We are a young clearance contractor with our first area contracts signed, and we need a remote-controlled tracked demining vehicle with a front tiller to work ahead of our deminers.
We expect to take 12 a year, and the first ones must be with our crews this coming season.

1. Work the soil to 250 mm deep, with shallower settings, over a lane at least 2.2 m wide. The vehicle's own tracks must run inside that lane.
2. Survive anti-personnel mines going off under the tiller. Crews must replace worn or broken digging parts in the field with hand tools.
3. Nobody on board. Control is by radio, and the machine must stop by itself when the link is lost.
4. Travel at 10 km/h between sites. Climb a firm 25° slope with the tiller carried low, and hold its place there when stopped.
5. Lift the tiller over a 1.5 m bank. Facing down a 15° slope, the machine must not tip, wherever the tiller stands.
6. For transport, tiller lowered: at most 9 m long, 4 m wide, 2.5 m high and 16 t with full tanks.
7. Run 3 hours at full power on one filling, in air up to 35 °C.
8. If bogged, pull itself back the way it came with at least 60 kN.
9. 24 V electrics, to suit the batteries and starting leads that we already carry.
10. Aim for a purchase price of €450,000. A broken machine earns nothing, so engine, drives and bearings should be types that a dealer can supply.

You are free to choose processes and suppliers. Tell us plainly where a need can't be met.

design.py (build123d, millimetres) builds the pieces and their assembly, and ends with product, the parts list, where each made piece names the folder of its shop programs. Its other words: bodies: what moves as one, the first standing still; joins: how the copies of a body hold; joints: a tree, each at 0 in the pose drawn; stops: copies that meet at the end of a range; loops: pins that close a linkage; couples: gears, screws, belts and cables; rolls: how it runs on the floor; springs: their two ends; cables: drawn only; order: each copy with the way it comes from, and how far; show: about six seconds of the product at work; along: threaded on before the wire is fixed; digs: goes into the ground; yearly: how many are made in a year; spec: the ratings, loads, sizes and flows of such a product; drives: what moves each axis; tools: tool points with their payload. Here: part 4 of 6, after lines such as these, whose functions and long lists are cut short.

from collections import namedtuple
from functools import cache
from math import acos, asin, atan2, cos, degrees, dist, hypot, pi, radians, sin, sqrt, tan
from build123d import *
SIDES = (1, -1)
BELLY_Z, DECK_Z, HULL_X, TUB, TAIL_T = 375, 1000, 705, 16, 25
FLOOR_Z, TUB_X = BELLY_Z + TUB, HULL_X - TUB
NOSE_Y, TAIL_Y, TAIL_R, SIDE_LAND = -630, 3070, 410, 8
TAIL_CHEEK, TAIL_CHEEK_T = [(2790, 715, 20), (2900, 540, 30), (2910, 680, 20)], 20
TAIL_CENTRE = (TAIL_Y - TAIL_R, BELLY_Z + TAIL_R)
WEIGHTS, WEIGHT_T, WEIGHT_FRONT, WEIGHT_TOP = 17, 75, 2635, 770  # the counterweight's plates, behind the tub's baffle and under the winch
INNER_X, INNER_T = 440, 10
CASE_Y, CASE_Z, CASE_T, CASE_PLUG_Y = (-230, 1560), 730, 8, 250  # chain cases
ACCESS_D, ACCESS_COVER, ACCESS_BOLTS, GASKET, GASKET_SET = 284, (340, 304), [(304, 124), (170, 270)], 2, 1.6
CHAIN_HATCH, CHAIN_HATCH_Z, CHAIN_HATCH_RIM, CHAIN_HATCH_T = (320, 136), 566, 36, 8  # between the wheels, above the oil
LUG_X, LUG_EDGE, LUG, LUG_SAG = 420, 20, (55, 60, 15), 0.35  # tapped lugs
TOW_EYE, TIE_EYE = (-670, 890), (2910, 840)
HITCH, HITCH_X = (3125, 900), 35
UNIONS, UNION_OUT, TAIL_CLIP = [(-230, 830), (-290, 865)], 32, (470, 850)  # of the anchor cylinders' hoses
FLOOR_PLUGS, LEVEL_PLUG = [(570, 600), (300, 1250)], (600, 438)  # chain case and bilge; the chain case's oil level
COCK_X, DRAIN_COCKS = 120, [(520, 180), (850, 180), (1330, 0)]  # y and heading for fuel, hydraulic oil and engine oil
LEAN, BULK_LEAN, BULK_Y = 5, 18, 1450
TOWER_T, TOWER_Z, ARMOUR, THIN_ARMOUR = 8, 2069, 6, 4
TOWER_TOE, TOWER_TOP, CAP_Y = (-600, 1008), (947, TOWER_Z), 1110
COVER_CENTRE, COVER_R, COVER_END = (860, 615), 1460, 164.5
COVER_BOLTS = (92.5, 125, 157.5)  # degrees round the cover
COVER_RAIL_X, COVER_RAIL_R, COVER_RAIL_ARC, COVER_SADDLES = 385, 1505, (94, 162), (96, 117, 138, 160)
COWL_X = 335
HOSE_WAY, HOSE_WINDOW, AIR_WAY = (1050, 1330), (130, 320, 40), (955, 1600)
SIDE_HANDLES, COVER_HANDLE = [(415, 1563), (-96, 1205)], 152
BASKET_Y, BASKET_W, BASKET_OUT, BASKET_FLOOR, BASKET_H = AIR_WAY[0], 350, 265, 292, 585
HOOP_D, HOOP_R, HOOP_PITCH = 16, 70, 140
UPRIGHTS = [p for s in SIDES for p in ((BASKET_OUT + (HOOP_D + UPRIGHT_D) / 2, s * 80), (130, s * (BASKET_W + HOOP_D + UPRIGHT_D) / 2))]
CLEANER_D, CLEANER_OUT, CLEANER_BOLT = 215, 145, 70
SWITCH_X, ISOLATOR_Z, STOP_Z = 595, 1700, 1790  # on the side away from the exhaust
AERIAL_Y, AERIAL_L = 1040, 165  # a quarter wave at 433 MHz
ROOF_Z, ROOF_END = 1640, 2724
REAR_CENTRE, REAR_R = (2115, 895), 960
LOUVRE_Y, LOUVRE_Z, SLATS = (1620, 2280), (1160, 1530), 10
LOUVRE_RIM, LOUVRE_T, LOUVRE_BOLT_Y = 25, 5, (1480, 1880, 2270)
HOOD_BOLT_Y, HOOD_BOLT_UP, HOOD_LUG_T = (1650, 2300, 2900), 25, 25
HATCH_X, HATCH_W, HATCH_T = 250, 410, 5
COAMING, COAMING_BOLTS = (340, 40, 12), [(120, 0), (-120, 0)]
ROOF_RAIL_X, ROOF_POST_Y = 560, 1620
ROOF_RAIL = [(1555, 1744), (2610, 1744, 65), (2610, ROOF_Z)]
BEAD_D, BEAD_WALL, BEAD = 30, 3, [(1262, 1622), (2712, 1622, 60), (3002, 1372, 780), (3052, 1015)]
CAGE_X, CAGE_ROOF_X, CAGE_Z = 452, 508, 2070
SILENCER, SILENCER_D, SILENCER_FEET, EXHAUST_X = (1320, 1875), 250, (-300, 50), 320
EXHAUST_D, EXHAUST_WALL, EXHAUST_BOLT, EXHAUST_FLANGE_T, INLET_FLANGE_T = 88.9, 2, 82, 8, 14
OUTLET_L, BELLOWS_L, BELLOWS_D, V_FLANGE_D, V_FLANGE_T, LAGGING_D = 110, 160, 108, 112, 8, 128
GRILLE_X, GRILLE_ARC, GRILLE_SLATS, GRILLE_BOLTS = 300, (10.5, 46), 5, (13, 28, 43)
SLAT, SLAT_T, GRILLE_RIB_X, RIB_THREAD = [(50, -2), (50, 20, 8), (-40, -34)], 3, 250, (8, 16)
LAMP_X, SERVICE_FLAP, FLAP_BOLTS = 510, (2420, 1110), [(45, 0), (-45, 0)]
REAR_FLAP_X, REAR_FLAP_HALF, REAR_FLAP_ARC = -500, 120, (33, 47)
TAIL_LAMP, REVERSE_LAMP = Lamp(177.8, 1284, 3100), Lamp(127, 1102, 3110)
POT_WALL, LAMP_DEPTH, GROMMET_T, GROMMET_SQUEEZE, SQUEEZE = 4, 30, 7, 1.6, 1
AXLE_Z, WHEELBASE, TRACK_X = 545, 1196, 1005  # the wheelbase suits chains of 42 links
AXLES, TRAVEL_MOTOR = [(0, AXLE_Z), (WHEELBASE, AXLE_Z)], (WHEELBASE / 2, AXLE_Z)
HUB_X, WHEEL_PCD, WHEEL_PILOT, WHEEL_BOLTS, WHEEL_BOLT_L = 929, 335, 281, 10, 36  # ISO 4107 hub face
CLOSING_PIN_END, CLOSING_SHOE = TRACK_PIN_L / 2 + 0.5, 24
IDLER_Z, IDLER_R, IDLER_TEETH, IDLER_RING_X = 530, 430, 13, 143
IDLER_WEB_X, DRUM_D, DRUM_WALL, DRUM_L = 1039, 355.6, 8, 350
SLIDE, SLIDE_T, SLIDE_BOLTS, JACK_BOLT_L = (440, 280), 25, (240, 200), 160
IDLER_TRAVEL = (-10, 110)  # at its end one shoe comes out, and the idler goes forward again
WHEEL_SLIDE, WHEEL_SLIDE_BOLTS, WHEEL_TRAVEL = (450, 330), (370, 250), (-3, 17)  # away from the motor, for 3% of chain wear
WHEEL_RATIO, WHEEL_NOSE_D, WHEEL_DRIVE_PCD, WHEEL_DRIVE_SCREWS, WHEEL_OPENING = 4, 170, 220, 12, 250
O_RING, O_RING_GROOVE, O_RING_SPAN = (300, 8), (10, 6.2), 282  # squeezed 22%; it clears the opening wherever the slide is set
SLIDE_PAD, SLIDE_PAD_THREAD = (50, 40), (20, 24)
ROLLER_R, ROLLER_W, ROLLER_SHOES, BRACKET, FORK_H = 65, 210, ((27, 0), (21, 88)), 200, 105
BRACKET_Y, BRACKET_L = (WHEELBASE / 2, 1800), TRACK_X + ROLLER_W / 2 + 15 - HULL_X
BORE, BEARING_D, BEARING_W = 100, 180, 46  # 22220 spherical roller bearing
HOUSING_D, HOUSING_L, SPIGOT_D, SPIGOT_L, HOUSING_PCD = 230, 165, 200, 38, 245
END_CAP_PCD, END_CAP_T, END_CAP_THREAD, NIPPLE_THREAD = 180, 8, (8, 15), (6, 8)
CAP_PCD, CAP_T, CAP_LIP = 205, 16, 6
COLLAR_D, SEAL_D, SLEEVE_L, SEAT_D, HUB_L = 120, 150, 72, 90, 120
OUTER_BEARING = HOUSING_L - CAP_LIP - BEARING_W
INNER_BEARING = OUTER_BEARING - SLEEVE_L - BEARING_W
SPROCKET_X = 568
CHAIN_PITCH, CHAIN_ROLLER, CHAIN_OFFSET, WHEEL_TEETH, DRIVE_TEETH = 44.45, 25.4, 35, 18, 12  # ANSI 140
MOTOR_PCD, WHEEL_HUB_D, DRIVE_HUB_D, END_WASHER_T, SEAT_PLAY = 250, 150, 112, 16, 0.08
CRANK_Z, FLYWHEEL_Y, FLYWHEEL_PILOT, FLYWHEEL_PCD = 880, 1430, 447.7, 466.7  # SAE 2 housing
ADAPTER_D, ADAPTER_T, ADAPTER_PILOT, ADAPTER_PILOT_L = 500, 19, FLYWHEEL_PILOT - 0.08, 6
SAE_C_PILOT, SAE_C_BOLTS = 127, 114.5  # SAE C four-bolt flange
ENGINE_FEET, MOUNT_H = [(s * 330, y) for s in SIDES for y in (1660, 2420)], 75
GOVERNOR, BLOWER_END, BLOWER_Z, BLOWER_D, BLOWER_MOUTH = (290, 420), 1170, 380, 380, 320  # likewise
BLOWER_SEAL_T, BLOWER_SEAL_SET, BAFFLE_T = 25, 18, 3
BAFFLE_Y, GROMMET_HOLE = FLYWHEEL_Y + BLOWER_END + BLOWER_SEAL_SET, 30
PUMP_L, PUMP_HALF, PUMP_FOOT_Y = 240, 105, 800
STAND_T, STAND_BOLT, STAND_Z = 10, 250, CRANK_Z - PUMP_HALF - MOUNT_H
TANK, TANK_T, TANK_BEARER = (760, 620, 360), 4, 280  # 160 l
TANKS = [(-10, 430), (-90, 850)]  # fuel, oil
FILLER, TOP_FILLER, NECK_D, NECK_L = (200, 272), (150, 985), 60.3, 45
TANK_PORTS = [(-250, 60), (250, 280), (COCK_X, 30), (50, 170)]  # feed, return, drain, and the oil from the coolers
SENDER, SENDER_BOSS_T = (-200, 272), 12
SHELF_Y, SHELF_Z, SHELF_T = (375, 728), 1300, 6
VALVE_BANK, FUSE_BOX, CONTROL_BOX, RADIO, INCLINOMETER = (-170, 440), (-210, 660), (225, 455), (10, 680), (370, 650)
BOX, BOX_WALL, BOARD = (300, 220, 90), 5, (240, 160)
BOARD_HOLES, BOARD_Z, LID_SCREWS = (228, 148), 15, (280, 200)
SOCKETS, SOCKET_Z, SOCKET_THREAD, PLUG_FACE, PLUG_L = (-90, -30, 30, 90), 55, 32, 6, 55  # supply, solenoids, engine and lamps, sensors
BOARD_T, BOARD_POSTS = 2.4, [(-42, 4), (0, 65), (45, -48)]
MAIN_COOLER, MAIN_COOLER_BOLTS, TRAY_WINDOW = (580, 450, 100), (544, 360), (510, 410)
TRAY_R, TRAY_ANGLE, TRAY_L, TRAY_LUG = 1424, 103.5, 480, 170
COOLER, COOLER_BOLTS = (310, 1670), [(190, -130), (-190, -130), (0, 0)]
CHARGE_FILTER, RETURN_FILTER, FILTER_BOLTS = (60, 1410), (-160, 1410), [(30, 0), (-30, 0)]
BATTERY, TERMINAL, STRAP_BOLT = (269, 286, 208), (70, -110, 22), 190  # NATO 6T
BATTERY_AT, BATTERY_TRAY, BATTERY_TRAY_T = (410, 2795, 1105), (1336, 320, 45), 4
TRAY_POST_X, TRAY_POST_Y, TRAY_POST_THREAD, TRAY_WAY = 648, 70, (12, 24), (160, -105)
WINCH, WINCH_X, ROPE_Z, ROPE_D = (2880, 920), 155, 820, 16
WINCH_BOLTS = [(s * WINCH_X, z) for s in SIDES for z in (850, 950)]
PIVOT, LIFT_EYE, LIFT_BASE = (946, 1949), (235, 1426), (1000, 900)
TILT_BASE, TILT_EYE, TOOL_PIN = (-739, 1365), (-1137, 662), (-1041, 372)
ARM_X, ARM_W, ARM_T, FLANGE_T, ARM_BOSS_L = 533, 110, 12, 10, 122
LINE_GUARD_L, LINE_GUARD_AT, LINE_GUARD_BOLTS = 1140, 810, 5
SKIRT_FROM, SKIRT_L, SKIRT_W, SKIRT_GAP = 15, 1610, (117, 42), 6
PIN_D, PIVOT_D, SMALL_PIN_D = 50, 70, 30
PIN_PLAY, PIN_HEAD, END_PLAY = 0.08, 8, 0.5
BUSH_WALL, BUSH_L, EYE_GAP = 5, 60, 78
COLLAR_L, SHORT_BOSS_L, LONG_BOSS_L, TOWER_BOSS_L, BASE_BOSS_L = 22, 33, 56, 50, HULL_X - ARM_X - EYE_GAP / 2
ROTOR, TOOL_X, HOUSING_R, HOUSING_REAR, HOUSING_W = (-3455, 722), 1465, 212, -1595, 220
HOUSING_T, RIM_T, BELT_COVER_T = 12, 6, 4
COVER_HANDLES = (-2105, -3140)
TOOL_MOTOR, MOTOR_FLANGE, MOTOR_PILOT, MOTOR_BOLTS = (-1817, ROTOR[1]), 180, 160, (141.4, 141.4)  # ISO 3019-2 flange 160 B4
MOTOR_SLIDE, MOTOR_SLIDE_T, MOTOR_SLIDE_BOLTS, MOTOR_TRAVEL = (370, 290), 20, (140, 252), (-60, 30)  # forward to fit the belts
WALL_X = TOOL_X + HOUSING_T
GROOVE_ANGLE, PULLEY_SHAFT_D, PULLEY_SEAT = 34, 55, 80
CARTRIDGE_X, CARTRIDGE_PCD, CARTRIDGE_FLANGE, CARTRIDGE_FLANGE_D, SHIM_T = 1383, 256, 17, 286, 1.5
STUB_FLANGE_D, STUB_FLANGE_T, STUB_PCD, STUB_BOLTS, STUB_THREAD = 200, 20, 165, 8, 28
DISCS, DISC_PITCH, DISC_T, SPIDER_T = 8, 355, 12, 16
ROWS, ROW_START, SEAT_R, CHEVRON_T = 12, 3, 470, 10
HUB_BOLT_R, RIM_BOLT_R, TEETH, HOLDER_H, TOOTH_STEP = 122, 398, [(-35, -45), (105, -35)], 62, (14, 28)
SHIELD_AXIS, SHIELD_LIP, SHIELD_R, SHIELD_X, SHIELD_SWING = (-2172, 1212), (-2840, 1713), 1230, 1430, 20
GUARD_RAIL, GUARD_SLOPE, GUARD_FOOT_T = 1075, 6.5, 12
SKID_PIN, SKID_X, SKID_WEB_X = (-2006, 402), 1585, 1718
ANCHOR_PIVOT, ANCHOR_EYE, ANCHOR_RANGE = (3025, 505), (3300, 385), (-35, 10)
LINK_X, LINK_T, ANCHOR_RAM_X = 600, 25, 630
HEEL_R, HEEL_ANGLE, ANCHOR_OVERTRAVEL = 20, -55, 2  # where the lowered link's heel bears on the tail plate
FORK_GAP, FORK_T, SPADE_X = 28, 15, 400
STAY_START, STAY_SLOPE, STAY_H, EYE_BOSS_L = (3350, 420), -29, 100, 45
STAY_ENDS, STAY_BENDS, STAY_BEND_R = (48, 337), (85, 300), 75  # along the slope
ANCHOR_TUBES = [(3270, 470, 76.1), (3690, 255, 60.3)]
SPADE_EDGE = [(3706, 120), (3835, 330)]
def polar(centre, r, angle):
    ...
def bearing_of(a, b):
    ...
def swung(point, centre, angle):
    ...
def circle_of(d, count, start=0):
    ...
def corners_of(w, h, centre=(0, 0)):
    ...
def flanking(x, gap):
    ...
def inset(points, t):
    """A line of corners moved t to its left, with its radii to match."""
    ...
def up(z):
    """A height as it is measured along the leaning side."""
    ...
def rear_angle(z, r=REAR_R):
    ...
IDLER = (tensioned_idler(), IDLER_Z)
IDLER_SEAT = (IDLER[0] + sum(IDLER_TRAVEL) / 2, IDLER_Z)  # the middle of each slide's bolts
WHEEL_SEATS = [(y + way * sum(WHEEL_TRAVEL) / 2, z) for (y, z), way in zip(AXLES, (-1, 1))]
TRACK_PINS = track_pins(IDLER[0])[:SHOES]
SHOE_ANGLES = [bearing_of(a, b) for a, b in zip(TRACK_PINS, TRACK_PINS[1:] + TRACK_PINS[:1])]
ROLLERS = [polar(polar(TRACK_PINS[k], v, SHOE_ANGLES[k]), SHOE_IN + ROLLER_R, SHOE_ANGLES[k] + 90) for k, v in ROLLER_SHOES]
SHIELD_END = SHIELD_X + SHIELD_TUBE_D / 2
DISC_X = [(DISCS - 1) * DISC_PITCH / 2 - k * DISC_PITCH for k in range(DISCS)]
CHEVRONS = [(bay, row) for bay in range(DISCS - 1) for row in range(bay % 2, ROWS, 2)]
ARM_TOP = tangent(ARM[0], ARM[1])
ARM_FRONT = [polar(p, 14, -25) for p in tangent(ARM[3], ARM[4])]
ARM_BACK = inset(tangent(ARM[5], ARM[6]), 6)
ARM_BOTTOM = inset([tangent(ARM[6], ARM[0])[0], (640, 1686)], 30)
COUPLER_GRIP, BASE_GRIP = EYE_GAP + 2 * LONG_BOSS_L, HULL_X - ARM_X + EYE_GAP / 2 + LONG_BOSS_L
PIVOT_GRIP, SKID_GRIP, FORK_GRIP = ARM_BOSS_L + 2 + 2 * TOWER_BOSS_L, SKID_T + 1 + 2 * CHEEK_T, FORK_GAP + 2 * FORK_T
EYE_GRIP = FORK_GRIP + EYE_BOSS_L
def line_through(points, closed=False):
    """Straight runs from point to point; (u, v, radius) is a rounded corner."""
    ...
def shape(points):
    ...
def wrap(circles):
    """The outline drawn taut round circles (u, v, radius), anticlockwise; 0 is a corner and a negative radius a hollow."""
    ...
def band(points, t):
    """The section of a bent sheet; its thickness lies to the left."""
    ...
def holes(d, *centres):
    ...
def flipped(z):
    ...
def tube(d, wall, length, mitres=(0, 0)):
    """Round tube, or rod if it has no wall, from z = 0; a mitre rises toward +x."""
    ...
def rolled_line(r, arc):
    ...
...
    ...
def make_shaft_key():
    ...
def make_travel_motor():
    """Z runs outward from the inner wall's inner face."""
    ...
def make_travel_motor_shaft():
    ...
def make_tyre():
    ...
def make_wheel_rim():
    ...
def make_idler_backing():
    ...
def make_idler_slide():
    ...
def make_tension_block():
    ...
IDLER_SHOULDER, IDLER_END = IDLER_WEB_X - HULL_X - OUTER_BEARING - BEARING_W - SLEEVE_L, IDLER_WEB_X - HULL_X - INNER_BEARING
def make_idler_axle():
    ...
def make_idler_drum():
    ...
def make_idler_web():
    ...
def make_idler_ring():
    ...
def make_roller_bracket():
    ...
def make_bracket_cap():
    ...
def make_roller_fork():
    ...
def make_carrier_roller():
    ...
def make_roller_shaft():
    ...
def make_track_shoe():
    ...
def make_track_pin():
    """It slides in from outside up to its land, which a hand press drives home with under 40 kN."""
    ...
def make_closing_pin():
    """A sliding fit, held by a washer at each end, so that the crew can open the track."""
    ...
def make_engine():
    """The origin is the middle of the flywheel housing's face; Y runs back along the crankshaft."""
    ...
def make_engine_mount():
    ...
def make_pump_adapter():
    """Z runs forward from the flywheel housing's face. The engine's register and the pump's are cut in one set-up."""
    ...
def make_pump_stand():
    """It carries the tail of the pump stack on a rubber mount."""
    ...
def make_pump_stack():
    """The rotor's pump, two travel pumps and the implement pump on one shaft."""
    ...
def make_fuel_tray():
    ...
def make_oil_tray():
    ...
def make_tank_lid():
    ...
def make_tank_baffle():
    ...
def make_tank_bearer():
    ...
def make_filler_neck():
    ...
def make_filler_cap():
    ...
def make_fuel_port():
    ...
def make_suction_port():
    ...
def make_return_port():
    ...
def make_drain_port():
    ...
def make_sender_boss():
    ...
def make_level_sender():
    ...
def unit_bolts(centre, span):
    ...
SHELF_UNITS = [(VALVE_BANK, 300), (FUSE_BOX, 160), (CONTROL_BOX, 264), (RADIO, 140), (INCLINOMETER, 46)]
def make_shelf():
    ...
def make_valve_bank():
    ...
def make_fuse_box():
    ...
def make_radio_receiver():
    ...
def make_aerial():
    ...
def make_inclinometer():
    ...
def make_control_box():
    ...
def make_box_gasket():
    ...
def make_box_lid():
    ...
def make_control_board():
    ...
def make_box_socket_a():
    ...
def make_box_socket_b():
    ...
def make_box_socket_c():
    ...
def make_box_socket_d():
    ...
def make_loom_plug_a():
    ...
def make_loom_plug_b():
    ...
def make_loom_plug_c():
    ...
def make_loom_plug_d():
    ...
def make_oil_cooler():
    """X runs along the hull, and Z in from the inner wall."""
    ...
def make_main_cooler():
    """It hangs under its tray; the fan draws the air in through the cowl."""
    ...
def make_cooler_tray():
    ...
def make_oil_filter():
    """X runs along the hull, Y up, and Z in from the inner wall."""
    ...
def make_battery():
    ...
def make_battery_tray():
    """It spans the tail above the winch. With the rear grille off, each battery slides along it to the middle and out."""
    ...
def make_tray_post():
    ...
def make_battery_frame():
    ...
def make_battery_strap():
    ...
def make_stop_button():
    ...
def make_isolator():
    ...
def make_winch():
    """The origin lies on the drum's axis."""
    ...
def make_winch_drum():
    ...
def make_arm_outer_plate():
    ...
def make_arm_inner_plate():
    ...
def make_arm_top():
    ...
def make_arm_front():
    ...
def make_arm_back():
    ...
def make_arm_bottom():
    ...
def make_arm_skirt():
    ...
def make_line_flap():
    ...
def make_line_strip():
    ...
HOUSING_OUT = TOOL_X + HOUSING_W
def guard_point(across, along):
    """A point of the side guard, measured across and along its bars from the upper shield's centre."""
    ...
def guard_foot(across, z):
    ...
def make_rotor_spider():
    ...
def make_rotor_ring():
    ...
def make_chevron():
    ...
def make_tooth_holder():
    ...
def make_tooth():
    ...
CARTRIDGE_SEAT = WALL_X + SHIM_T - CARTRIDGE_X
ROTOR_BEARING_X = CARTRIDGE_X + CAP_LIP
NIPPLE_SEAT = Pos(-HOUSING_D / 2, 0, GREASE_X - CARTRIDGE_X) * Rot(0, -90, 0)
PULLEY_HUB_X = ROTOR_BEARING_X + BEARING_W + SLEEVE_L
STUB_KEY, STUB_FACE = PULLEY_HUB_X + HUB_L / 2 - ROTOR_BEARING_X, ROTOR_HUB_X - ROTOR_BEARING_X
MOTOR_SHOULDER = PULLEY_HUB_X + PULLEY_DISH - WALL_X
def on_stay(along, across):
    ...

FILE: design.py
def anchor_link(s):
    """Link, stay and spade plate are one plate, cranked inward by two bends, so that no weld lies in the path of the load. Fully lowered, its heel
    bears on the tail plate, and the load does not pass through the cylinders."""
    tail = swung(TAIL_CENTRE, ANCHOR_PIVOT, -ANCHOR_RANGE[0])
    heel = polar(tail, TAIL_R + HEEL_R - 1, HEEL_ANGLE - ANCHOR_RANGE[0])
    (start, end), half, r = STAY_ENDS, STAY_H / 2, STAY_BEND_R + LINK_T / 2
    crank = [(start, s * LINK_X), (STAY_BENDS[0], s * LINK_X, r), (STAY_BENDS[1], s * SPADE_X, r), (end, s * SPADE_X)]
    stay = Plane((0, *STAY_START), (0, *polar((0, 0), 1, STAY_SLOPE)), (0, *polar((0, 0), 1, STAY_SLOPE - 90)))
    with BuildPart() as part:
        with BuildSketch(Plane.YZ.offset(s * LINK_X)):
            root = [(*on_stay(start - 1, -half - 30), -30), (*on_stay(start, -half), 0), (*on_stay(start, half), 0)]
            add(wrap([(*ANCHOR_PIVOT, 42), (*heel, HEEL_R), (3120, 255, -150), (*ANCHOR_EYE, 45), *root, (*ANCHOR_TUBES[0][:2], 50)]))
            holes(2 * TAIL_R, tail)
            holes(SMALL_PIN_D + 0.3, ANCHOR_PIVOT, ANCHOR_EYE)
        extrude(amount=LINK_T / 2, both=True)
        extrude(stay * band(inset(crank, -LINK_T / 2), LINK_T), half, both=True)
        spade = [on_stay(end, -half), *SPADE_EDGE, (3770, 385), (3740, 375), (3745, 345), (3715, 295, 40), on_stay(end, half)]
        extrude(Plane.YZ.offset(s * SPADE_X) * shape(spade), LINK_T / 2, both=True)
    return part.part


def make_left_anchor_link():
    return anchor_link(1)

def make_right_anchor_link():
    return anchor_link(-1)


def make_eye_boss():
    return bush(60, SMALL_PIN_D + 0.3, EYE_BOSS_L)


def make_spade_blade():
    length = round(dist(*SPADE_EDGE))
    half = [(60, 50), (60, length + 20), (30, length + 20), (20, length)]
    with BuildPart() as part:
        extrude(shape([(0, -15), *half, *[(-x, y) for x, y in half[::-1]]]), -FORK_T)
    return part.part


def make_anchor_upper_tube():
    return tube(ANCHOR_TUBES[0][2], 8, 2 * LINK_X - LINK_T)


def make_anchor_lower_tube():
    return tube(ANCHOR_TUBES[1][2], 8, 2 * SPADE_X - LINK_T)


# Fasteners: thread, length, count. All are class 10.9 and are fitted with medium-strength threadlocker, which also seals those that enter a
# chain case. Gearboxes, bearing caps and the travel motors are set on anaerobic flange sealant, and the exhaust's flanges on exhaust paste.

BOLTS = {
    "Case cover bolt": (10, 20, 32), "Travel motor bolt": (16, 50, 12), "End bolt": (20, 50, 12), "Pin bolt": (16, 35, 14),
    "Small pin bolt": (10, 20, 12), "Slide bolt": (20, 65, 24), "Tension bolt": (16, JACK_BOLT_L, 8), "Roller bolt": (16, 30, 8),
    "Engine bolt": (20, 40, 4), "Adapter bolt": (10, 40, 12), "Pump bolt": (12, 45, 4), "Tank bolt": (12, 25, 8),
    "Pump mount bolt": (20, 35, 1), "Stand bolt": (12, 30, 2), "End cap bolt": (8, 20, 8), "Stub bolt": (16, 45, 2 * STUB_BOLTS),
    "Lug bolt": (12, 20, 14), "Hood bolt": (12, 25, 6), "Strap bolt": (12, 16, 4), "Silencer bolt": (12, 20, 2), "Unit bolt": (8, 16, 10),
    "Cooler bolt": (10, 25, 14), "Main cooler bolt": (10, 25, 4), "Cleaner bolt": (10, 20, 4), "Winch bolt": (16, 50, 4),
    "Grille bolt": (8, 16, 2 * len(GRILLE_BOLTS)), "Panel bolt": (8, 20, 20), "Hatch bolt": (8, 20, 8), "Slat bolt": (8, 16, 6),
    "Line guard bolt": (8, 20, 10), "Cylinder guard bolt": (10, 16, 4), "Lock bolt": (24, 40, 4), "Disc bolt": (16, 30, 96),
    "Cartridge bolt": (12, 30, 12), "Rotor motor bolt": (16, 40, 8), "Motor slide bolt": (16, 35, 8), "Belt cover bolt": (12, 16, 30),
    "Tooth bolt": (16, 90, len(CHEVRONS) * len(TEETH)), "Chain hatch bolt": (10, 25, 16), "Tray bolt": (12, 25, 4), "Exhaust bolt": (12, 25, 2),
}
SCREWS = {
    "Housing screw": (16, 35, 12), "Wheel drive screw": (16, 45, 4 * WHEEL_DRIVE_SCREWS), "Cap screw": (10, 35, 16), "Lid screw": (6, 16, 4),
    "Board screw": (4, 10, 4),
}


def make_fastener(name):
    return hex_bolt(*BOLTS[name][:2]) if name in BOLTS else cap_screw(*SCREWS[name][:2])


def make_lock_nut():
    return hex_nut(16, 24, 14.8)


def make_grille_nut():
    return hex_nut(8, 14, 6.5)


def make_slide_washer():
    return disc(37, 21, 3)


def make_motor_slide_washer():
    return disc(30, 17, 3)


def make_wheel_bolt():
    return hex_bolt(22, WHEEL_BOLT_L)


# Places


def frame(origin, x, z):
    return Location(Plane(origin, x, z))


def across(x, point, way=1):
    """Z runs along the machine's x, and X points back."""
    return frame((x, *point[:2]), (0, 1, 0), (way, 0, 0))


def outward(s, x, point):
    return across(s * x, point, s)


def inward(s, x, point):
    return across(s * x, point, -s)


def along(a, b, x=0):
    """Y runs from a to b."""
    return Pos(x, *a[:2]) * Rot(bearing_of(a, b), 0, 0)


def toward(a, b, x=0):
    """Z runs from a to b."""
    return along(a, b, x) * Rot(-90, 0, 0)


def leaning(s, out=0):
    return Pos(s * HULL_X, 0, DECK_Z) * Rot(0, -s * LEAN, 0) * Pos(s * out, 0, 0)


def handed(s):
    return Rot(0, 0, 90 - 90 * s)


def both(*xs, y=0, z=0):
    return [Pos(s * x, y, z) for s in SIDES for x in xs]


def lifted(z):
    return Pos(0, 0, z)


def loop_on(s, point, slope):
    """A handle or an eye that stands out of a side."""
    return Pos(0, *point) * Rot(slope, 0, 0) * frame((0, 0, 0), (0, s, 0), (0, 0, -1))


TRAY = on_arc(COVER_CENTRE, TRAY_R, TRAY_ANGLE)


def lugs(s):
    """Under the tanks, the shelf, the front cover and the cooler's tray."""
    level = [(y + v * TANK_BEARER, z - 10) for y, z in TANKS for v in SIDES] + [(y, SHELF_Z) for y in SHELF_Y]
    places = [Pos(s * LUG_X, *p) for p in level] + [on_arc(COVER_CENTRE, COVER_R - ARMOUR - LUG_SAG, a, s * LUG_X) for a in COVER_BOLTS]
    return [p * handed(-s) for p in places + [TRAY * Pos(s * LUG_X, v * TRAY_LUG) for v in SIDES]]


def adapter_bolts():
    return [PUMPS_AT * Pos(*p) for p in circle_of(FLYWHEEL_PCD, 12, 15)]


def panel_seats():
    """On the hood's skin under the bolts of louvres and flaps, with the thickness of the skin and of the panel."""
    on_side = [(p, LOUVRE_T) for p in louvre_bolts()] + [(p, THIN_ARMOUR) for p in flap_bolts()]
    seats = [(leaning(s) * outward(s, 0, p), ARMOUR, t) for s in SIDES for p, t in on_side]
    return seats + [(p, THIN_ARMOUR, THIN_ARMOUR) for p in rear_flap_bolts(REAR_R)]


def hatch_bolts():
    return [wall * Pos(*p, HATCH_T) for s in SIDES for wall in coamings(s * HATCH_X) for p in COAMING_BOLTS]


def drain_plugs(s):
    return [*[Pos(s * x, y) * flipped(BELLY_Z) for x, y in FLOOR_PLUGS], outward(s, HULL_X, LEVEL_PLUG)]


def cock(k):
    return Pos(COCK_X, DRAIN_COCKS[k][0], FLOOR_Z) * Rot(0, 0, DRAIN_COCKS[k][1])


def hood_lugs(s):
    return [Pos(s * HULL_X, y, DECK_Z) * handed(s) for y in HOOD_BOLT_Y]


def battery(s):
    """Its terminals point to the middle."""
    return Pos(s * BATTERY_AT[0], *BATTERY_AT[1:]) * Rot(0, 0, -90 * s)


def tray_posts(s):
    return [Pos(s * TRAY_POST_X, y, BATTERY_AT[2] - BATTERY_TRAY_T) * handed(s) for y in flanking(BATTERY_AT[1], TRAY_POST_Y)]


def through_baffle(x, z):
    return Pos(x, BAFFLE_Y, z) * Rot(-90, 0, 0)


def through_tray(s):
    return Pos(s * TRAY_WAY[0], BATTERY_AT[1] + TRAY_WAY[1]) * flipped(BATTERY_AT[2])


def basket(s):
    return leaning(s) * Pos(0, BASKET_Y, BASKET_FLOOR) * handed(s)


def lamp_place(s, lamp, y):
    return frame((s * LAMP_X, y, lamp.z), (0, 0, 1), (0, 1, 0))


def lamp_root(s, lamp):
    return lamp_place(s, lamp, polar(REAR_CENTRE, REAR_R, rear_angle(lamp.z))[0])


def axles(s):
    return [outward(s, HULL_X, p) for p in AXLES]


def housing(s):
    return inward(s, IDLER_WEB_X, IDLER)


def end_cap(s):
    return outward(s, IDLER_WEB_X + SPIGOT_L, IDLER)


def cartridge(s):
    return outward(s, CARTRIDGE_X, ROTOR)


def bearings(s):
    return [*[housing(s) * lifted(z) for z in (INNER_BEARING, OUTER_BEARING)], cartridge(s) * lifted(CAP_LIP)]


def caps(s):
    return [housing(s) * lifted(HOUSING_L), cartridge(s) * flipped(0)]


def sleeves(s):
    """Each lies on the far face of a bearing."""
    return [p * lifted(BEARING_W) for p in bearings(s)]


def chain_planes(s):
    """The chain to the front axle, and that to the middle one."""
    return [outward(s, SPROCKET_X - CHAIN_OFFSET, TRAVEL_MOTOR) * Rot(0, 0, 180), outward(s, SPROCKET_X + CHAIN_OFFSET, TRAVEL_MOTOR)]


def pin_place(s, middle, grip, point):
    return inward(s, middle + grip / 2, point)


def pin_end(s, middle, grip, point):
    return pin_place(s, middle, grip, point) * lifted(grip + END_PLAY)


BASE_PIN = (HULL_X - BASE_GRIP / 2, BASE_GRIP, LIFT_BASE)
PIVOT_PIN, SKID_PIVOT = (ARM_X, PIVOT_GRIP, PIVOT), (SKID_WEB_X, SKID_GRIP, SKID_PIN)
ARM_PINS = [(ARM_X, ARM_BOSS_L, p) for p in (LIFT_EYE, TILT_BASE)]
COUPLER_PINS = [(ARM_X, COUPLER_GRIP, p) for p in (TOOL_PIN, TILT_EYE)]
ANCHOR_PINS = [(LINK_X, FORK_GRIP, ANCHOR_PIVOT), (ANCHOR_RAM_X, FORK_GRIP, HITCH)]
EYE_PIN = (LINK_X - LINK_T / 2 - EYE_BOSS_L + EYE_GRIP / 2, EYE_GRIP, ANCHOR_EYE)


def end_washers(s):
    on_axles, on_motor = [inward(s, SPROCKET_X - HUB_L / 2, p) for p in AXLES], outward(s, SPROCKET_X + HUB_L / 2, TRAVEL_MOTOR)
    return [*on_axles, outward(s, HULL_X + IDLER_END, IDLER), pin_end(s, *PIVOT_PIN), outward(s, PULLEY_HUB_X + HUB_L, ROTOR), on_motor]


def dowels(s):
    pins = [(PIVOT_D, PIVOT_PIN), *[(PIN_D, p) for p in (BASE_PIN, *ARM_PINS, *COUPLER_PINS)]]
    return [pin_place(s, *p) * Pos(*dowel_at(d, -PIN_HEAD)) for d, p in pins]


def pin_washers(s):
    on_pins = [pin_end(s, *p) for p in (BASE_PIN, *ARM_PINS, *COUPLER_PINS, SKID_PIVOT)]
    return [outward(s, WALL_X + MOTOR_SHOULDER + PULLEY_SEAT, TOOL_MOTOR), *on_pins]


def small_washers(s):
    on_track = [across(s * (TRACK_X + v * CLOSING_PIN_END), TRACK_PINS[CLOSING_SHOE], s * v) for v in SIDES]
    return [*[pin_end(s, *p) for p in (*ANCHOR_PINS, EYE_PIN)], outward(s, SHIELD_END, SHIELD_AXIS), *on_track]


def seals(s):
    return [*[p * lifted(4) for p in caps(s)], cartridge(s) * lifted(CARTRIDGE_SEAT + CARTRIDGE_FLANGE - 12)]


def jacks(s):
    """Where the tension bolts bear on the slides of idler, rotor motor and both wheels, with the reach of each block; Z runs toward the head."""
    tips = [
        (HULL_X, IDLER, SLIDE, IDLER_TRAVEL, -1), (WALL_X, TOOL_MOTOR, MOTOR_SLIDE, MOTOR_TRAVEL, -1),
        (HULL_X, AXLES[0], WHEEL_SLIDE, WHEEL_TRAVEL, 1), (HULL_X, AXLES[1], WHEEL_SLIDE, WHEEL_TRAVEL, -1),
    ]
    return [(frame((s * (x + 17), y + way * size[0] / 2, z), (s, 0, 0), (0, way, 0)), 30 - travel[0]) for x, (y, z), size, travel, way in tips]


def line_end(line, t):
    """Z points out of the tube."""
    return Location(Plane(line @ t, z_dir=line % t * (2 * t - 1)))


def rail_ends(s):
    on_cover = [across(s * COVER_RAIL_X, COVER_CENTRE) * line_end(rolled_line(COVER_RAIL_R, COVER_RAIL_ARC), t) for t in (0, 1)]
    return [*on_cover, across(s * ROOF_RAIL_X, (0, 0)) * line_end(line_through(ROOF_RAIL), 0)]


def bead_ends(s):
    return [leaning(s, BEAD_D / 2) * across(0, (0, 0)) * line_end(line_through(BEAD_PATH), t) for t in (0, 1)]


def tank_port(tank, k):
    return frame((TANK_PORTS[k][0], tank[0] + TANK[1] / 2 - TANK_T, tank[1] + TANK_PORTS[k][1]), (1, 0, 0), (0, 1, 0))


def top_filler(s):
    """Fuel on the left and oil on the right."""
    return Pos(s * TOP_FILLER[0], TOP_FILLER[1], TOWER_Z + ARMOUR + 4)


def sender_seat(tank):
    return Pos(0, *tank) * Pos(*SENDER, TANK[2])


def socket(k):
    return on_shelf(CONTROL_BOX, SOCKET_Z) * Pos(SOCKETS[k], BOX[1] / 2) * Rot(-90, 0, -90)


def necks(s):
    return [Pos(0, *TANKS[s < 0]) * Pos(*FILLER, TANK[2] - TANK_T), top_filler(s) * lifted(-NECK_L)]


def barrel_place(size, x):
    return toward(size.base, size.tip, x)


def rod_place(size, x):
    return barrel_place(size, x) * lifted(dist(size.base, size.tip))


def on_wall(s, point):
    return frame((s * INNER_X, *point), (0, -s, 0), (-s, 0, 0))


def on_shelf(centre, z=0):
    return Pos(*centre, SHELF_Z + SHELF_T + z)


def line_guards(s, layer):
    return along(*ARM_TOP, s * ARM_X) * Pos(0, LINE_GUARD_AT, -FLANGE_T - 5 * layer) * handed(s)


def skirt(s):
    return along(TOWER_TOE, TOWER_TOP, s * (ARM_X + ARM_W / 2)) * Pos(0, SKIRT_FROM, SKIRT_GAP) * Rot(0, 90 - 90 * s, 0)


def guard_place(s, offset, z):
    return toward(guard_point(offset, guard_foot(offset, z)), guard_point(offset, GUARD_RAIL), s * SHIELD_X) * Rot(0, 0, 90)


def rotor_disc(x):
    return across(x - DISC_T / 2, ROTOR) * Rot(0, 0, ROW_START)


def chevron(bay, row):
    return Pos(DISC_X[bay] - DISC_PITCH / 2, *ROTOR) * Rot(ROW_START + 360 * row / ROWS, 0, 0) * lifted(SEAT_R)


PUMPS_AT = frame((0, FLYWHEEL_Y - ADAPTER_T, CRANK_Z), (1, 0, 0), (0, -1, 0))
BULKHEAD = Pos(0, BULK_Y, DECK_Z) * Rot(90 + BULK_LEAN, 0, 0)
HOLDERS = [chevron(*c) * Pos(*p, CHEVRON_T) for c in CHEVRONS for p in TEETH]
COVER_X, BRIDGE_ANGLE = HOUSING_OUT + BELT_COVER_T, 318
HOUSING_MIDDLE, FORK_X = (WALL_X + HOUSING_OUT) / 2, (FORK_GAP + FORK_T) / 2
BRACKETS = [(y, z - FORK_H - BRACKET / 2) for y, (_, z) in zip(BRACKET_Y, ROLLERS)]
TOWER_SLOPE = bearing_of(TOWER_TOE, TOWER_TOP)

if __name__ == "__main__":
    shoe, track_pin, holder, tooth, chevron_plate = make_track_shoe(), make_track_pin(), make_tooth_holder(), make_tooth(), make_chevron()
    tyre, mesh, lug, spider, rotor_ring = make_tyre(), make_basket_mesh(), make_tapped_lug(), make_rotor_spider(), make_rotor_ring()
    cap, outer_ring, inner_ring, input_shaft = make_bearing_cap(), make_bearing_outer_ring(), make_bearing_inner_ring(), make_wheel_drive_shaft()
    inner_wall, idler_ring, chain, wheel_sprocket = make_inner_wall(), make_idler_ring(), make_drive_chain(), make_wheel_sprocket()
    assembly = Compound(children=[
        # Hull
        Pos() * make_belly_plate(),  # Belly plate-1
        Pos() * make_nose_plate(),  # Nose plate-1
        Pos() * make_tail_plate(),  # Tail plate-1
        Pos() * make_tail_top_plate(),  # Tail top plate-1
        *[Pos((k - (WEIGHTS - 1) / 2) * WEIGHT_T) * make_counterweight() for k in range(WEIGHTS)],  # Counterweight
        *[p * make_tail_cheek() for p in both(HULL_X + TAIL_CHEEK_T / 2)],  # Tail cheek
        Pos(0, TAIL_Y, ROPE_Z) * Rot(-90, 0, 0) * make_fairlead(),  # Fairlead-1
        *[Pos(x, TAIL_Y, z) * Rot(-90, 0, 0) * make_hose_union() for x, z in UNIONS],  # Hose union
        *[Pos(s * TAIL_CLIP[0], TAIL_Y, TAIL_CLIP[1]) * Rot(0, 90, 0) * make_tail_clip() for s in SIDES],  # Tail clip
        *[p * make_tub_side() for p in both(HULL_X - TUB / 2)],  # Tub side
        *[p * inner_wall for p in both(INNER_X + INNER_T / 2)],  # Inner wall
        *[p * make_chain_case_lid() for p in both((TUB_X + INNER_X + INNER_T) / 2)],  # Chain case lid
        *[p * make_filler_plug() for p in both((TUB_X + INNER_X + INNER_T) / 2, y=CASE_PLUG_Y, z=CASE_Z)],  # Filler plug
        *[p * make_filler_plug() for s in SIDES for p in drain_plugs(s)],  # Drain plug
        *[cock(k) * make_drain_cock() for k in range(len(DRAIN_COCKS))],  # Drain cock
        *[outward(s, INNER_X + INNER_T, TRAVEL_MOTOR) * make_motor_pad() for s in SIDES],  # Motor pad
        *[inward(s, INNER_X, p) * make_case_gasket() for s in SIDES for p in AXLES],  # Case gasket
        *[inward(s, INNER_X - GASKET_SET, p) * make_case_cover() for s in SIDES for p in AXLES],  # Case cover
        *[inward(s, INNER_X - GASKET_SET - ARMOUR, p) * make_fastener("Case cover bolt") for s in SIDES for a in AXLES for p in access_bolts(a)],  # Case cover bolt
        *[outward(s, HULL_X, CHAIN_HATCH_AT) * make_chain_hatch_gasket() for s in SIDES],  # Chain hatch gasket
        *[outward(s, HULL_X + GASKET_SET, CHAIN_HATCH_AT) * make_chain_hatch() for s in SIDES],  # Chain hatch
        *[outward(s, HULL_X + GASKET_SET + CHAIN_HATCH_T, p) * make_fastener("Chain hatch bolt") for s in SIDES for p in chain_hatch_bolts(CHAIN_HATCH_AT)],  # Chain hatch bolt
        Pos(0, BAFFLE_Y) * make_tub_baffle(),  # Tub baffle-1
        *[through_baffle(*p) * make_lead_grommet() for p in tub_ways()],  # Tub grommet
        *[p * lug for s in SIDES for p in lugs(s)],  # Tapped lug
        *[leaning(s, -TOWER_T / 2) * make_tower_side() for s in SIDES],  # Tower side
        BULKHEAD * make_bulkhead(),  # Bulkhead-1
        lifted(TOWER_Z) * make_tower_cap(),  # Tower cap-1
        Pos(0, AERIAL_Y, TOWER_Z + ARMOUR) * make_aerial(),  # Aerial-1
        *[outward(s, x, PIVOT) * make_tower_boss() for s in SIDES for x in (ARM_X - PIVOT_GRIP / 2, ARM_X + PIVOT_GRIP / 2 - TOWER_BOSS_L)],  # Tower boss
        *[outward(s, ARM_X + EYE_GAP / 2, LIFT_BASE) * make_base_boss() for s in SIDES],  # Base boss
        *[along(LIFT_BASE, polar(LIFT_BASE, 1, BRIDGE_ANGLE), s * ARM_X) * Rot(0, 90 - 90 * s, 0) * make_base_bridge() for s in SIDES],  # Base bridge
        *[outward(s, INNER_X, HOSE_WAY) * make_hose_liner() for s in SIDES],  # Hose liner
        *[outward(s, ARM_X + x, p) * make_long_boss() for s in SIDES for x, p in ((-COUPLER_GRIP / 2, LIFT_BASE), (-COUPLER_GRIP / 2, TILT_EYE), (EYE_GAP / 2, TILT_EYE))],  # Long boss
        *[Pos(s * (HULL_X + 10), *TOW_EYE) * make_tow_eye() for s in SIDES],  # Tow eye
        *[Pos(s * HULL_X) * loop_on(s, TIE_EYE, 90) * make_tie_eye() for s in SIDES],  # Tie eye
        *[p * make_handle() for s in SIDES for p in [*[leaning(s) * loop_on(s, (y, up(z)), TOWER_SLOPE) for y, z in SIDE_HANDLES], *[Pos(s * COVER_X) * loop_on(s, (y, ROTOR[1]), 0) for y in COVER_HANDLES]]],  # Handle
        on_arc(COVER_CENTRE, COVER_R, COVER_HANDLE) * Rot(90, 0, 0) * make_handle(),  # Cover handle-1
        *[p * make_tail_lug() for p in both(HITCH_X, *flanking(ANCHOR_RAM_X, FORK_X))],  # Tail lug
        *[p * make_anchor_lug() for p in both(*flanking(LINK_X, FORK_X))],  # Anchor lug
        *[basket(s) * make_basket_floor() for s in SIDES],  # Basket floor
        *[basket(s) * mesh for s in SIDES],  # Basket mesh
        *[basket(s) * lifted(12 + k * HOOP_PITCH) * make_basket_hoop() for s in SIDES for k in range(5)],  # Basket hoop
        *[basket(s) * Pos(*p) * make_basket_upright() for s in SIDES for p in UPRIGHTS],  # Basket upright
        *[basket(s) * Pos(CLEANER_OUT) * handed(s) * make_air_cleaner() for s in SIDES],  # Air cleaner
        *[basket(s) * Pos(CLEANER_OUT, v * CLEANER_BOLT) * flipped(-5) * make_fastener("Cleaner bolt") for s in SIDES for v in SIDES],  # Cleaner bolt
        # Front cover
        Pos() * make_front_cover(),  # Front cover-1
        Pos() * make_cowl(),  # Cowl-1
        *[p * make_cowl_grille() for p in both(COWL_X - THIN_ARMOUR / 2)],  # Cowl grille
        *[across(s * COVER_RAIL_X, COVER_CENTRE) * make_cover_rail() for s in SIDES],  # Cover rail
        *[on_arc(COVER_CENTRE, COVER_R, a, s * COVER_RAIL_X) * make_rail_saddle() for s in SIDES for a in COVER_SADDLES],  # Rail saddle
        *[p * lifted(t) * make_fastener("Lug bolt") for s in SIDES for p, t in zip(lugs(s)[4:], [SHELF_T] * 2 + [ARMOUR + LUG_SAG] * 3 + [SHELF_T] * 2)],  # Lug bolt
        # Engine hood
        *[p * make_hood_lug() for s in SIDES for p in hood_lugs(s)],  # Hood lug
        *[p * HOOD_LUG_THREAD * lifted(ARMOUR) * make_fastener("Hood bolt") for s in SIDES for p in hood_lugs(s)],  # Hood bolt
        *[leaning(s, -ARMOUR / 2) * make_hood_side() for s in SIDES],  # Hood side
        *[leaning(s, LOUVRE_T / 2) * make_louvre_frame() for s in SIDES],  # Louvre frame

        *[leaning(s, -2) * Pos(0, sum(LOUVRE_Y) / 2, v) * Rot(0, -15 * s, 0) * make_louvre_slat() for s in SIDES for v in slat_heights()],  # Louvre slat
        *[leaning(s, THIN_ARMOUR / 2) * Pos(0, SERVICE_FLAP[0], up(SERVICE_FLAP[1])) * make_service_flap() for s in SIDES],  # Service flap
        lifted(ROOF_Z) * make_hood_roof(),  # Hood roof-1
        Pos() * make_hood_rear(),  # Hood rear-1
        Pos(0, BAFFLE_Y) * make_hood_baffle(),  # Hood baffle-1
        *[through_baffle(*p) * make_lead_grommet() for p in hood_ways()],  # Hood grommet
        through_baffle(0, CRANK_Z + BLOWER_Z) * lifted(-BLOWER_SEAL_T) * make_blower_seal(),  # Blower seal-1
        Pos() * make_grille_frame(),  # Grille frame-1
        *[on_arc(REAR_CENTRE, REAR_R, a) * make_grille_slat() for a in GRILLE_ANGLES[1::2]],  # Grille slat
        *[on_arc(REAR_CENTRE, REAR_R, a) * make_bolted_slat() for a in GRILLE_ANGLES[::2]],  # Bolted slat
        *[p * make_grille_rib() for p in both(GRILLE_RIB_X)],  # Grille rib
        *[p * make_fastener("Slat bolt") for s in SIDES for p in slat_bolts(s * GRILLE_RIB_X)],  # Slat bolt
        *[p * make_fastener("Grille bolt") for p in grille_bolts(REAR_R + THIN_ARMOUR)],  # Grille bolt
        *[p * flipped(0) * make_grille_nut() for p in grille_bolts(REAR_R - THIN_ARMOUR)],  # Grille nut
        *[p * make_lead_grommet() for p in lead_holes(REAR_R - THIN_ARMOUR)],  # Lead grommet
        Pos(REAR_FLAP_X) * make_rear_flap(),  # Rear flap-1
        *[p * make_roof_hatch() for p in both(HATCH_X)],  # Roof hatch
        *[p * make_hatch_mesh() for p in both(*flanking(HATCH_X, HATCH_W / 2 - 10))],  # Hatch mesh
        *[p * make_hatch_coaming() for s in SIDES for p in coamings(s * HATCH_X)],  # Hatch coaming
        *[p * make_fastener("Hatch bolt") for p in hatch_bolts()],  # Hatch bolt
        *[p * lifted(t) * make_fastener("Panel bolt") for p, _, t in panel_seats()],  # Panel bolt
        *[p * flipped(-skin) * make_grille_nut() for p, skin, _ in panel_seats()],  # Panel nut
        *[across(s * ROOF_RAIL_X, (0, 0)) * make_roof_rail() for s in SIDES],  # Roof rail
        *[p * make_rail_post() for p in both(ROOF_RAIL_X, y=ROOF_POST_Y, z=ROOF_Z)],  # Rail post
        *[leaning(s, BEAD_D / 2) * across(0, (0, 0)) * make_hood_bead() for s in SIDES],  # Hood bead
        *[p * make_bead_plug() for s in SIDES for p in bead_ends(s)],  # Bead plug
        *[p * make_rail_plug() for s in SIDES for p in rail_ends(s)],  # Rail plug
        *[p * make_cage_side() for p in both(CAGE_X + 2.5)],  # Cage side
        along(*CAGE_SLOPE) * Pos(0, dist(*CAGE_SLOPE) / 2 + 0.3) * make_cage_mesh(),  # Cage mesh-1
        lifted(CAGE_Z) * make_cage_roof(),  # Cage roof-1
        Pos(0, SILENCER[0], ROOF_Z) * make_silencer(),  # Silencer-1
        *[Pos(x, SILENCER[0]) * flipped(ROOF_Z - ARMOUR) * make_fastener("Silencer bolt") for x in SILENCER_FEET],  # Silencer bolt
        Pos(RISER_HEAD) * make_exhaust_flange(),  # Exhaust flange-1
        *[Pos(x, SILENCER[0]) * flipped(RISER_HEAD.Z) * make_fastener("Exhaust bolt") for x in flanking(EXHAUST_X, EXHAUST_BOLT)],  # Exhaust bolt
        RISER * lifted(OUTLET_L + BELLOWS_L) * make_exhaust_pipe(),  # Exhaust pipe-1
        RISER * lifted(OUTLET_L) * make_exhaust_bellows(),  # Exhaust bellows-1
        RISER * lifted(OUTLET_L) * make_exhaust_clamp(),  # Exhaust clamp-1
        RISER * lifted(OUTLET_L) * make_exhaust_lagging(),  # Exhaust lagging-1
        *[lamp_root(s, TAIL_LAMP) * make_tail_lamp_pot() for s in SIDES],  # Tail lamp pot
        *[lamp_place(s, TAIL_LAMP, TAIL_LAMP.face) * make_tail_lamp() for s in SIDES],  # Tail lamp
        *[lamp_place(s, TAIL_LAMP, TAIL_LAMP.face - LAMP_DEPTH) * make_tail_lamp_grommet() for s in SIDES],  # Tail lamp grommet
        *[lamp_place(s, TAIL_LAMP, TAIL_LAMP.face) * make_tail_lamp_guard() for s in SIDES],  # Tail lamp guard
        *[lamp_root(s, REVERSE_LAMP) * make_reverse_lamp_pot() for s in SIDES],  # Reverse lamp pot
        *[lamp_place(s, REVERSE_LAMP, REVERSE_LAMP.face) * make_reverse_lamp() for s in SIDES],  # Reverse lamp
        *[lamp_place(s, REVERSE_LAMP, REVERSE_LAMP.face - LAMP_DEPTH) * make_reverse_lamp_grommet() for s in SIDES],  # Reverse lamp grommet
        *[lamp_place(s, REVERSE_LAMP, REVERSE_LAMP.face) * make_reverse_lamp_guard() for s in SIDES],  # Reverse lamp guard
        # Bearings of idlers and rotor
        *[housing(s) * make_bearing_housing() for s in SIDES],  # Bearing housing
        *[housing(s) * Pos(*p) * flipped(-TUB) * make_fastener("Housing screw") for s in SIDES for p in circle_of(HOUSING_PCD, 6)],  # Housing screw
        *[p * outer_ring for s in SIDES for p in bearings(s)],  # Bearing outer ring
        *[p * inner_ring for s in SIDES for p in bearings(s)],  # Bearing inner ring
        *[p * make_spacer_sleeve() for s in SIDES for p in sleeves(s)],  # Spacer sleeve
        *[p * cap for s in SIDES for p in caps(s)],  # Bearing cap
        *[p * make_shaft_seal() for s in SIDES for p in seals(s)],  # Shaft seal
        *[c * Pos(*p, CAP_T) * make_fastener("Cap screw") for s in SIDES for c in caps(s) for p in circle_of(CAP_PCD, 4, 45)],  # Cap screw
        *[p * make_end_washer() for s in SIDES for p in end_washers(s)],  # End washer
        *[p * lifted(END_WASHER_T) * make_fastener("End bolt") for s in SIDES for p in end_washers(s)],  # End bolt
        *[outward(s, ROTOR_BEARING_X + STUB_KEY, ROTOR) * make_shaft_key() for s in SIDES],  # Shaft key
        *[p * make_grease_nipple() for s in SIDES for p in (end_cap(s) * lifted(END_CAP_T), cartridge(s) * NIPPLE_SEAT)],  # Grease nipple
        # Travel drive
        *[frame((s * (TUB_X - SLIDE_PAD[1] / 2), u, z), (0, -s, 0), (0, 0, 1)) * make_slide_pad() for s in SIDES for y, z in WHEEL_SEATS for u in flanking(y, WHEEL_SLIDE_BOLTS[0] / 2)],  # Slide pad
        *[p * lifted(O_RING_GROOVE[1] - O_RING[1] / 2) * make_slide_seal() for s in SIDES for p in axles(s)],  # Slide seal
        *[p * make_wheel_slide() for s in SIDES for p in axles(s)],  # Wheel slide
        *[p * make_wheel_drive() for s in SIDES for p in axles(s)],  # Wheel drive
        *[p * input_shaft for s in SIDES for p in axles(s)],  # Wheel drive shaft
        *[p * make_wheel_hub() for s in SIDES for p in axles(s)],  # Wheel hub
        *[a * Pos(*p) * flipped(0) * make_fastener("Wheel drive screw") for s in SIDES for a in axles(s) for p in circle_of(WHEEL_DRIVE_PCD, WHEEL_DRIVE_SCREWS)],  # Wheel drive screw
        *[outward(s, TRACK_X, p) * make_wheel_rim() for s in SIDES for p in AXLES],  # Wheel rim
        *[across(s * TRACK_X, p) * tyre for s in SIDES for p in AXLES],  # Tyre
        *[outward(s, HUB_X + 12, a) * Pos(*p) * make_wheel_bolt() for s in SIDES for a in AXLES for p in circle_of(WHEEL_PCD, WHEEL_BOLTS)],  # Wheel bolt
        *[outward(s, SPROCKET_X, p) * make_wheel_sprocket_hub() for s in SIDES for p in AXLES],  # Wheel sprocket hub
        *[p * Pos(WHEELBASE / 2) * wheel_sprocket for s in SIDES for p in chain_planes(s)],  # Wheel sprocket
        *[outward(s, INNER_X, TRAVEL_MOTOR) * make_travel_motor() for s in SIDES],  # Travel motor
        *[outward(s, INNER_X, TRAVEL_MOTOR) * make_travel_motor_shaft() for s in SIDES],  # Travel motor shaft
        *[inward(s, INNER_X - 20, TRAVEL_MOTOR) * Pos(*p) * make_fastener("Travel motor bolt") for s in SIDES for p in circle_of(MOTOR_PCD, 6)],  # Travel motor bolt
        *[outward(s, SPROCKET_X, TRAVEL_MOTOR) * make_drive_sprocket_hub() for s in SIDES],  # Drive sprocket hub
        *[p * make_drive_sprocket() for s in SIDES for p in chain_planes(s)],  # Drive sprocket
        *[p * chain for s in SIDES for p in chain_planes(s)],  # Drive chain
        # Idlers and tracks
        *[inward(s, TUB_X, IDLER_SEAT) * make_idler_backing() for s in SIDES],  # Idler backing
        *[outward(s, HULL_X, IDLER) * make_idler_slide() for s in SIDES],  # Idler slide
        *[outward(s, HULL_X + SLIDE_T, p) * make_slide_washer() for s in SIDES for p in slide_bolts()],  # Slide washer
        *[outward(s, HULL_X + SLIDE_T + 3, p) * make_fastener("Slide bolt") for s in SIDES for p in slide_bolts()],  # Slide bolt
        *[p * lifted(reach) * make_tension_block() for s in SIDES for p, reach in jacks(s)],  # Tension block
        *[p * lifted(JACK_BOLT_L) * make_fastener("Tension bolt") for s in SIDES for p, _ in jacks(s)],  # Tension bolt
        *[p * lifted(reach) * make_lock_nut() for s in SIDES for p, reach in jacks(s)],  # Lock nut
        *[outward(s, HULL_X, IDLER) * make_idler_axle() for s in SIDES],  # Idler axle
        *[outward(s, TRACK_X - DRUM_L / 2, IDLER) * make_idler_drum() for s in SIDES],  # Idler drum
        *[outward(s, IDLER_WEB_X, IDLER) * make_idler_web() for s in SIDES],  # Idler web
        *[across(s * x, IDLER) * idler_ring for s in SIDES for x in flanking(TRACK_X, IDLER_RING_X)],  # Idler ring
        *[end_cap(s) * make_end_cap() for s in SIDES],  # End cap
        *[end_cap(s) * Pos(*p, END_CAP_T) * make_fastener("End cap bolt") for s in SIDES for p in circle_of(END_CAP_PCD, 4, 45)],  # End cap bolt
        *[outward(s, HULL_X, p) * make_roller_bracket() for s in SIDES for p in BRACKETS],  # Roller bracket
        *[outward(s, HULL_X + BRACKET_L, p) * make_bracket_cap() for s in SIDES for p in BRACKETS],  # Bracket cap
        *[Pos(s * TRACK_X, *p) * make_roller_fork() for s in SIDES for p in ROLLERS],  # Roller fork
        *[across(s * TRACK_X, p) * make_carrier_roller() for s in SIDES for p in ROLLERS],  # Carrier roller
        *[across(s * TRACK_X, p) * make_roller_shaft() for s in SIDES for p in ROLLERS],  # Roller shaft
        *[across(s * TRACK_X + v * (ROLLER_W / 2 + 10), p, v) * make_fastener("Roller bolt") for s in SIDES for v in (s, -s) for p in ROLLERS],  # Roller bolt
        *[Pos(s * TRACK_X, *p) * Rot(a, 0, 0) * shoe for s in SIDES for p, a in zip(TRACK_PINS, SHOE_ANGLES)],  # Track shoe
        *[outward(s, TRACK_X, p) * track_pin for s in SIDES for k, p in enumerate(TRACK_PINS) if k != CLOSING_SHOE],  # Track pin
        *[across(s * TRACK_X, TRACK_PINS[CLOSING_SHOE]) * make_closing_pin() for s in SIDES],  # Closing pin
        # Power unit, tanks and controls
        Pos(0, FLYWHEEL_Y, CRANK_Z) * make_engine(),  # Engine-1
        *[Pos(*p, FLOOR_Z) * make_engine_mount() for p in ENGINE_FEET],  # Engine mount
        *[Pos(*p) * flipped(BELLY_Z) * make_fastener("Engine bolt") for p in ENGINE_FEET],  # Engine bolt
        PUMPS_AT * lifted(-ADAPTER_T) * make_pump_adapter(),  # Pump adapter-1
        *[p * make_fastener("Adapter bolt") for p in adapter_bolts()],  # Adapter bolt
        *[PUMPS_AT * Pos(*p) * flipped(-ADAPTER_T - ADAPTER_PILOT_L) * make_fastener("Pump bolt") for p in corners_of(SAE_C_BOLTS, SAE_C_BOLTS)],  # Pump bolt
        PUMPS_AT * make_pump_stack(),  # Pump stack-1
        Pos(0, PUMP_FOOT_Y, STAND_Z) * make_engine_mount(),  # Pump mount-1
        Pos(0, PUMP_FOOT_Y, FLOOR_Z) * make_pump_stand(),  # Pump stand-1
        Pos(0, PUMP_FOOT_Y) * flipped(STAND_Z - STAND_T) * make_fastener("Pump mount bolt"),  # Pump mount bolt-1
        *[Pos(0, PUMP_FOOT_Y + s * STAND_BOLT) * flipped(BELLY_Z) * make_fastener("Stand bolt") for s in SIDES],  # Stand bolt
        Pos(0, *TANKS[0]) * make_fuel_tray(),  # Fuel tray-1
        Pos(0, *TANKS[1]) * make_oil_tray(),  # Oil tray-1
        *[Pos(0, *p) * make_tank_lid() for p in TANKS],  # Tank lid
        *[Pos(0, y, z + TANK_T) * make_tank_baffle() for y, z in TANKS],  # Tank baffle
        *[Pos(0, y + v * TANK_BEARER, z) * make_tank_bearer() for y, z in TANKS for v in SIDES],  # Tank bearer
        *[p * make_filler_neck() for s in SIDES for p in necks(s)],  # Filler neck
        *[top_filler(s) * make_filler_cap() for s in SIDES],  # Filler cap
        *[tank_port(TANKS[0], k) * make_fuel_port() for k in (0, 1)],  # Fuel port
        tank_port(TANKS[1], 0) * make_suction_port(),  # Suction port-1
        *[tank_port(TANKS[1], k) * make_return_port() for k in (1, 3)],  # Return port
        *[tank_port(tank, 2) * make_drain_port() for tank in TANKS],  # Drain port
        *[sender_seat(tank) * make_sender_boss() for tank in TANKS],  # Sender boss
        *[sender_seat(tank) * lifted(SENDER_BOSS_T) * make_level_sender() for tank in TANKS],  # Level sender
        *[p * lifted(10) * make_fastener("Tank bolt") for s in SIDES for p in lugs(s)[:4]],  # Tank bolt
        lifted(SHELF_Z) * make_shelf(),  # Shelf-1
        on_shelf(VALVE_BANK) * make_valve_bank(),  # Valve bank-1
        on_shelf(FUSE_BOX) * make_fuse_box(),  # Fuse box-1
        on_shelf(RADIO) * make_radio_receiver(),  # Radio receiver-1
        on_shelf(INCLINOMETER) * make_inclinometer(),  # Inclinometer-1
        on_shelf(CONTROL_BOX) * make_control_box(),  # Control box-1
        *[Pos(*p) * flipped(SHELF_Z) * make_fastener("Unit bolt") for unit in SHELF_UNITS for p in unit_bolts(*unit)],  # Unit bolt
        on_shelf(CONTROL_BOX, BOARD_Z) * make_control_board(),  # Control board-1
        *[on_shelf(CONTROL_BOX, BOARD_Z + BOARD_T) * Pos(*p) * make_fastener("Board screw") for p in corners_of(*BOARD_HOLES)],  # Board screw
        on_shelf(CONTROL_BOX, BOX[2]) * make_box_gasket(),  # Box gasket-1
        on_shelf(CONTROL_BOX, BOX[2] + GASKET_SET) * make_box_lid(),  # Box lid-1
        *[on_shelf(CONTROL_BOX, BOX[2] + GASKET_SET + 3) * Pos(*p) * make_fastener("Lid screw") for p in corners_of(*LID_SCREWS)],  # Lid screw
        socket(0) * make_box_socket_a(),  # Box socket A-1
        socket(1) * make_box_socket_b(),  # Box socket B-1
        socket(2) * make_box_socket_c(),  # Box socket C-1
        socket(3) * make_box_socket_d(),  # Box socket D-1
        socket(0) * lifted(PLUG_FACE) * make_loom_plug_a(),  # Loom plug A-1
        socket(1) * lifted(PLUG_FACE) * make_loom_plug_b(),  # Loom plug B-1
        socket(2) * lifted(PLUG_FACE) * make_loom_plug_c(),  # Loom plug C-1
        socket(3) * lifted(PLUG_FACE) * make_loom_plug_d(),  # Loom plug D-1
        TRAY * make_cooler_tray(),  # Cooler tray-1
        TRAY * make_main_cooler(),  # Main cooler-1
        *[TRAY * Pos(*p, SHELF_T) * make_fastener("Main cooler bolt") for p in corners_of(*MAIN_COOLER_BOLTS)],  # Main cooler bolt
        *[on_wall(s, COOLER) * make_oil_cooler() for s in SIDES],  # Oil cooler
        *[on_wall(s, RETURN_FILTER) * make_oil_filter() for s in SIDES],  # Oil filter
        *[on_wall(s, CHARGE_FILTER) * make_oil_filter() for s in SIDES],  # Charge filter
        *[outward(s, INNER_X + INNER_T, p) * make_fastener("Cooler bolt") for s in SIDES for p in cooler_bolts()],  # Cooler bolt
        *[p * make_tray_post() for s in SIDES for p in tray_posts(s)],  # Tray post
        Pos(0, *BATTERY_AT[1:]) * make_battery_tray(),  # Battery tray-1
        *[p * lifted(BATTERY_TRAY_T) * make_fastener("Tray bolt") for s in SIDES for p in tray_posts(s)],  # Tray bolt
        *[through_tray(s) * make_lead_grommet() for s in SIDES],  # Tray grommet
        *[battery(s) * make_battery() for s in SIDES],  # Battery
        *[battery(s) * make_battery_strap() for s in SIDES],  # Battery strap
        *[battery(s) * make_battery_frame() for s in SIDES],  # Battery frame
        *[battery(s) * Pos(0, v * STRAP_BOLT, LUG[2] + 4) * make_fastener("Strap bolt") for s in SIDES for v in SIDES],  # Strap bolt
        BULKHEAD * Pos(SWITCH_X, along_bulkhead(STOP_Z)) * flipped(0) * make_stop_button(),  # Stop button-1
        BULKHEAD * Pos(SWITCH_X, along_bulkhead(ISOLATOR_Z)) * flipped(0) * make_isolator(),  # Isolator-1
        Pos(0, *WINCH) * make_winch(),  # Winch-1
        across(0, WINCH) * make_winch_drum(),  # Winch drum-1
        *[Pos(x, TAIL_Y, z) * Rot(-90, 0, 0) * make_fastener("Winch bolt") for x, z in WINCH_BOLTS],  # Winch bolt
        # Arms and cylinders
        *[p * make_arm_outer_plate() for p in both(ARM_X + (ARM_W - ARM_T) / 2)],  # Arm outer plate
        *[p * make_arm_inner_plate() for p in both(ARM_X - (ARM_W - ARM_T) / 2)],  # Arm inner plate
        *[along(*ARM_TOP, s * ARM_X) * make_arm_top() for s in SIDES],  # Arm top
        *[along(*ARM_FRONT, s * ARM_X) * make_arm_front() for s in SIDES],  # Arm front
        *[along(*ARM_BACK, s * ARM_X) * make_arm_back() for s in SIDES],  # Arm back
        *[along(*ARM_BOTTOM, s * ARM_X) * make_arm_bottom() for s in SIDES],  # Arm bottom
        *[skirt(s) * make_arm_skirt() for s in SIDES],  # Arm skirt
        *[line_guards(s, 0.5) * make_line_flap() for s in SIDES],  # Line flap
        *[line_guards(s, 1.5) * make_line_strip() for s in SIDES],  # Line strip
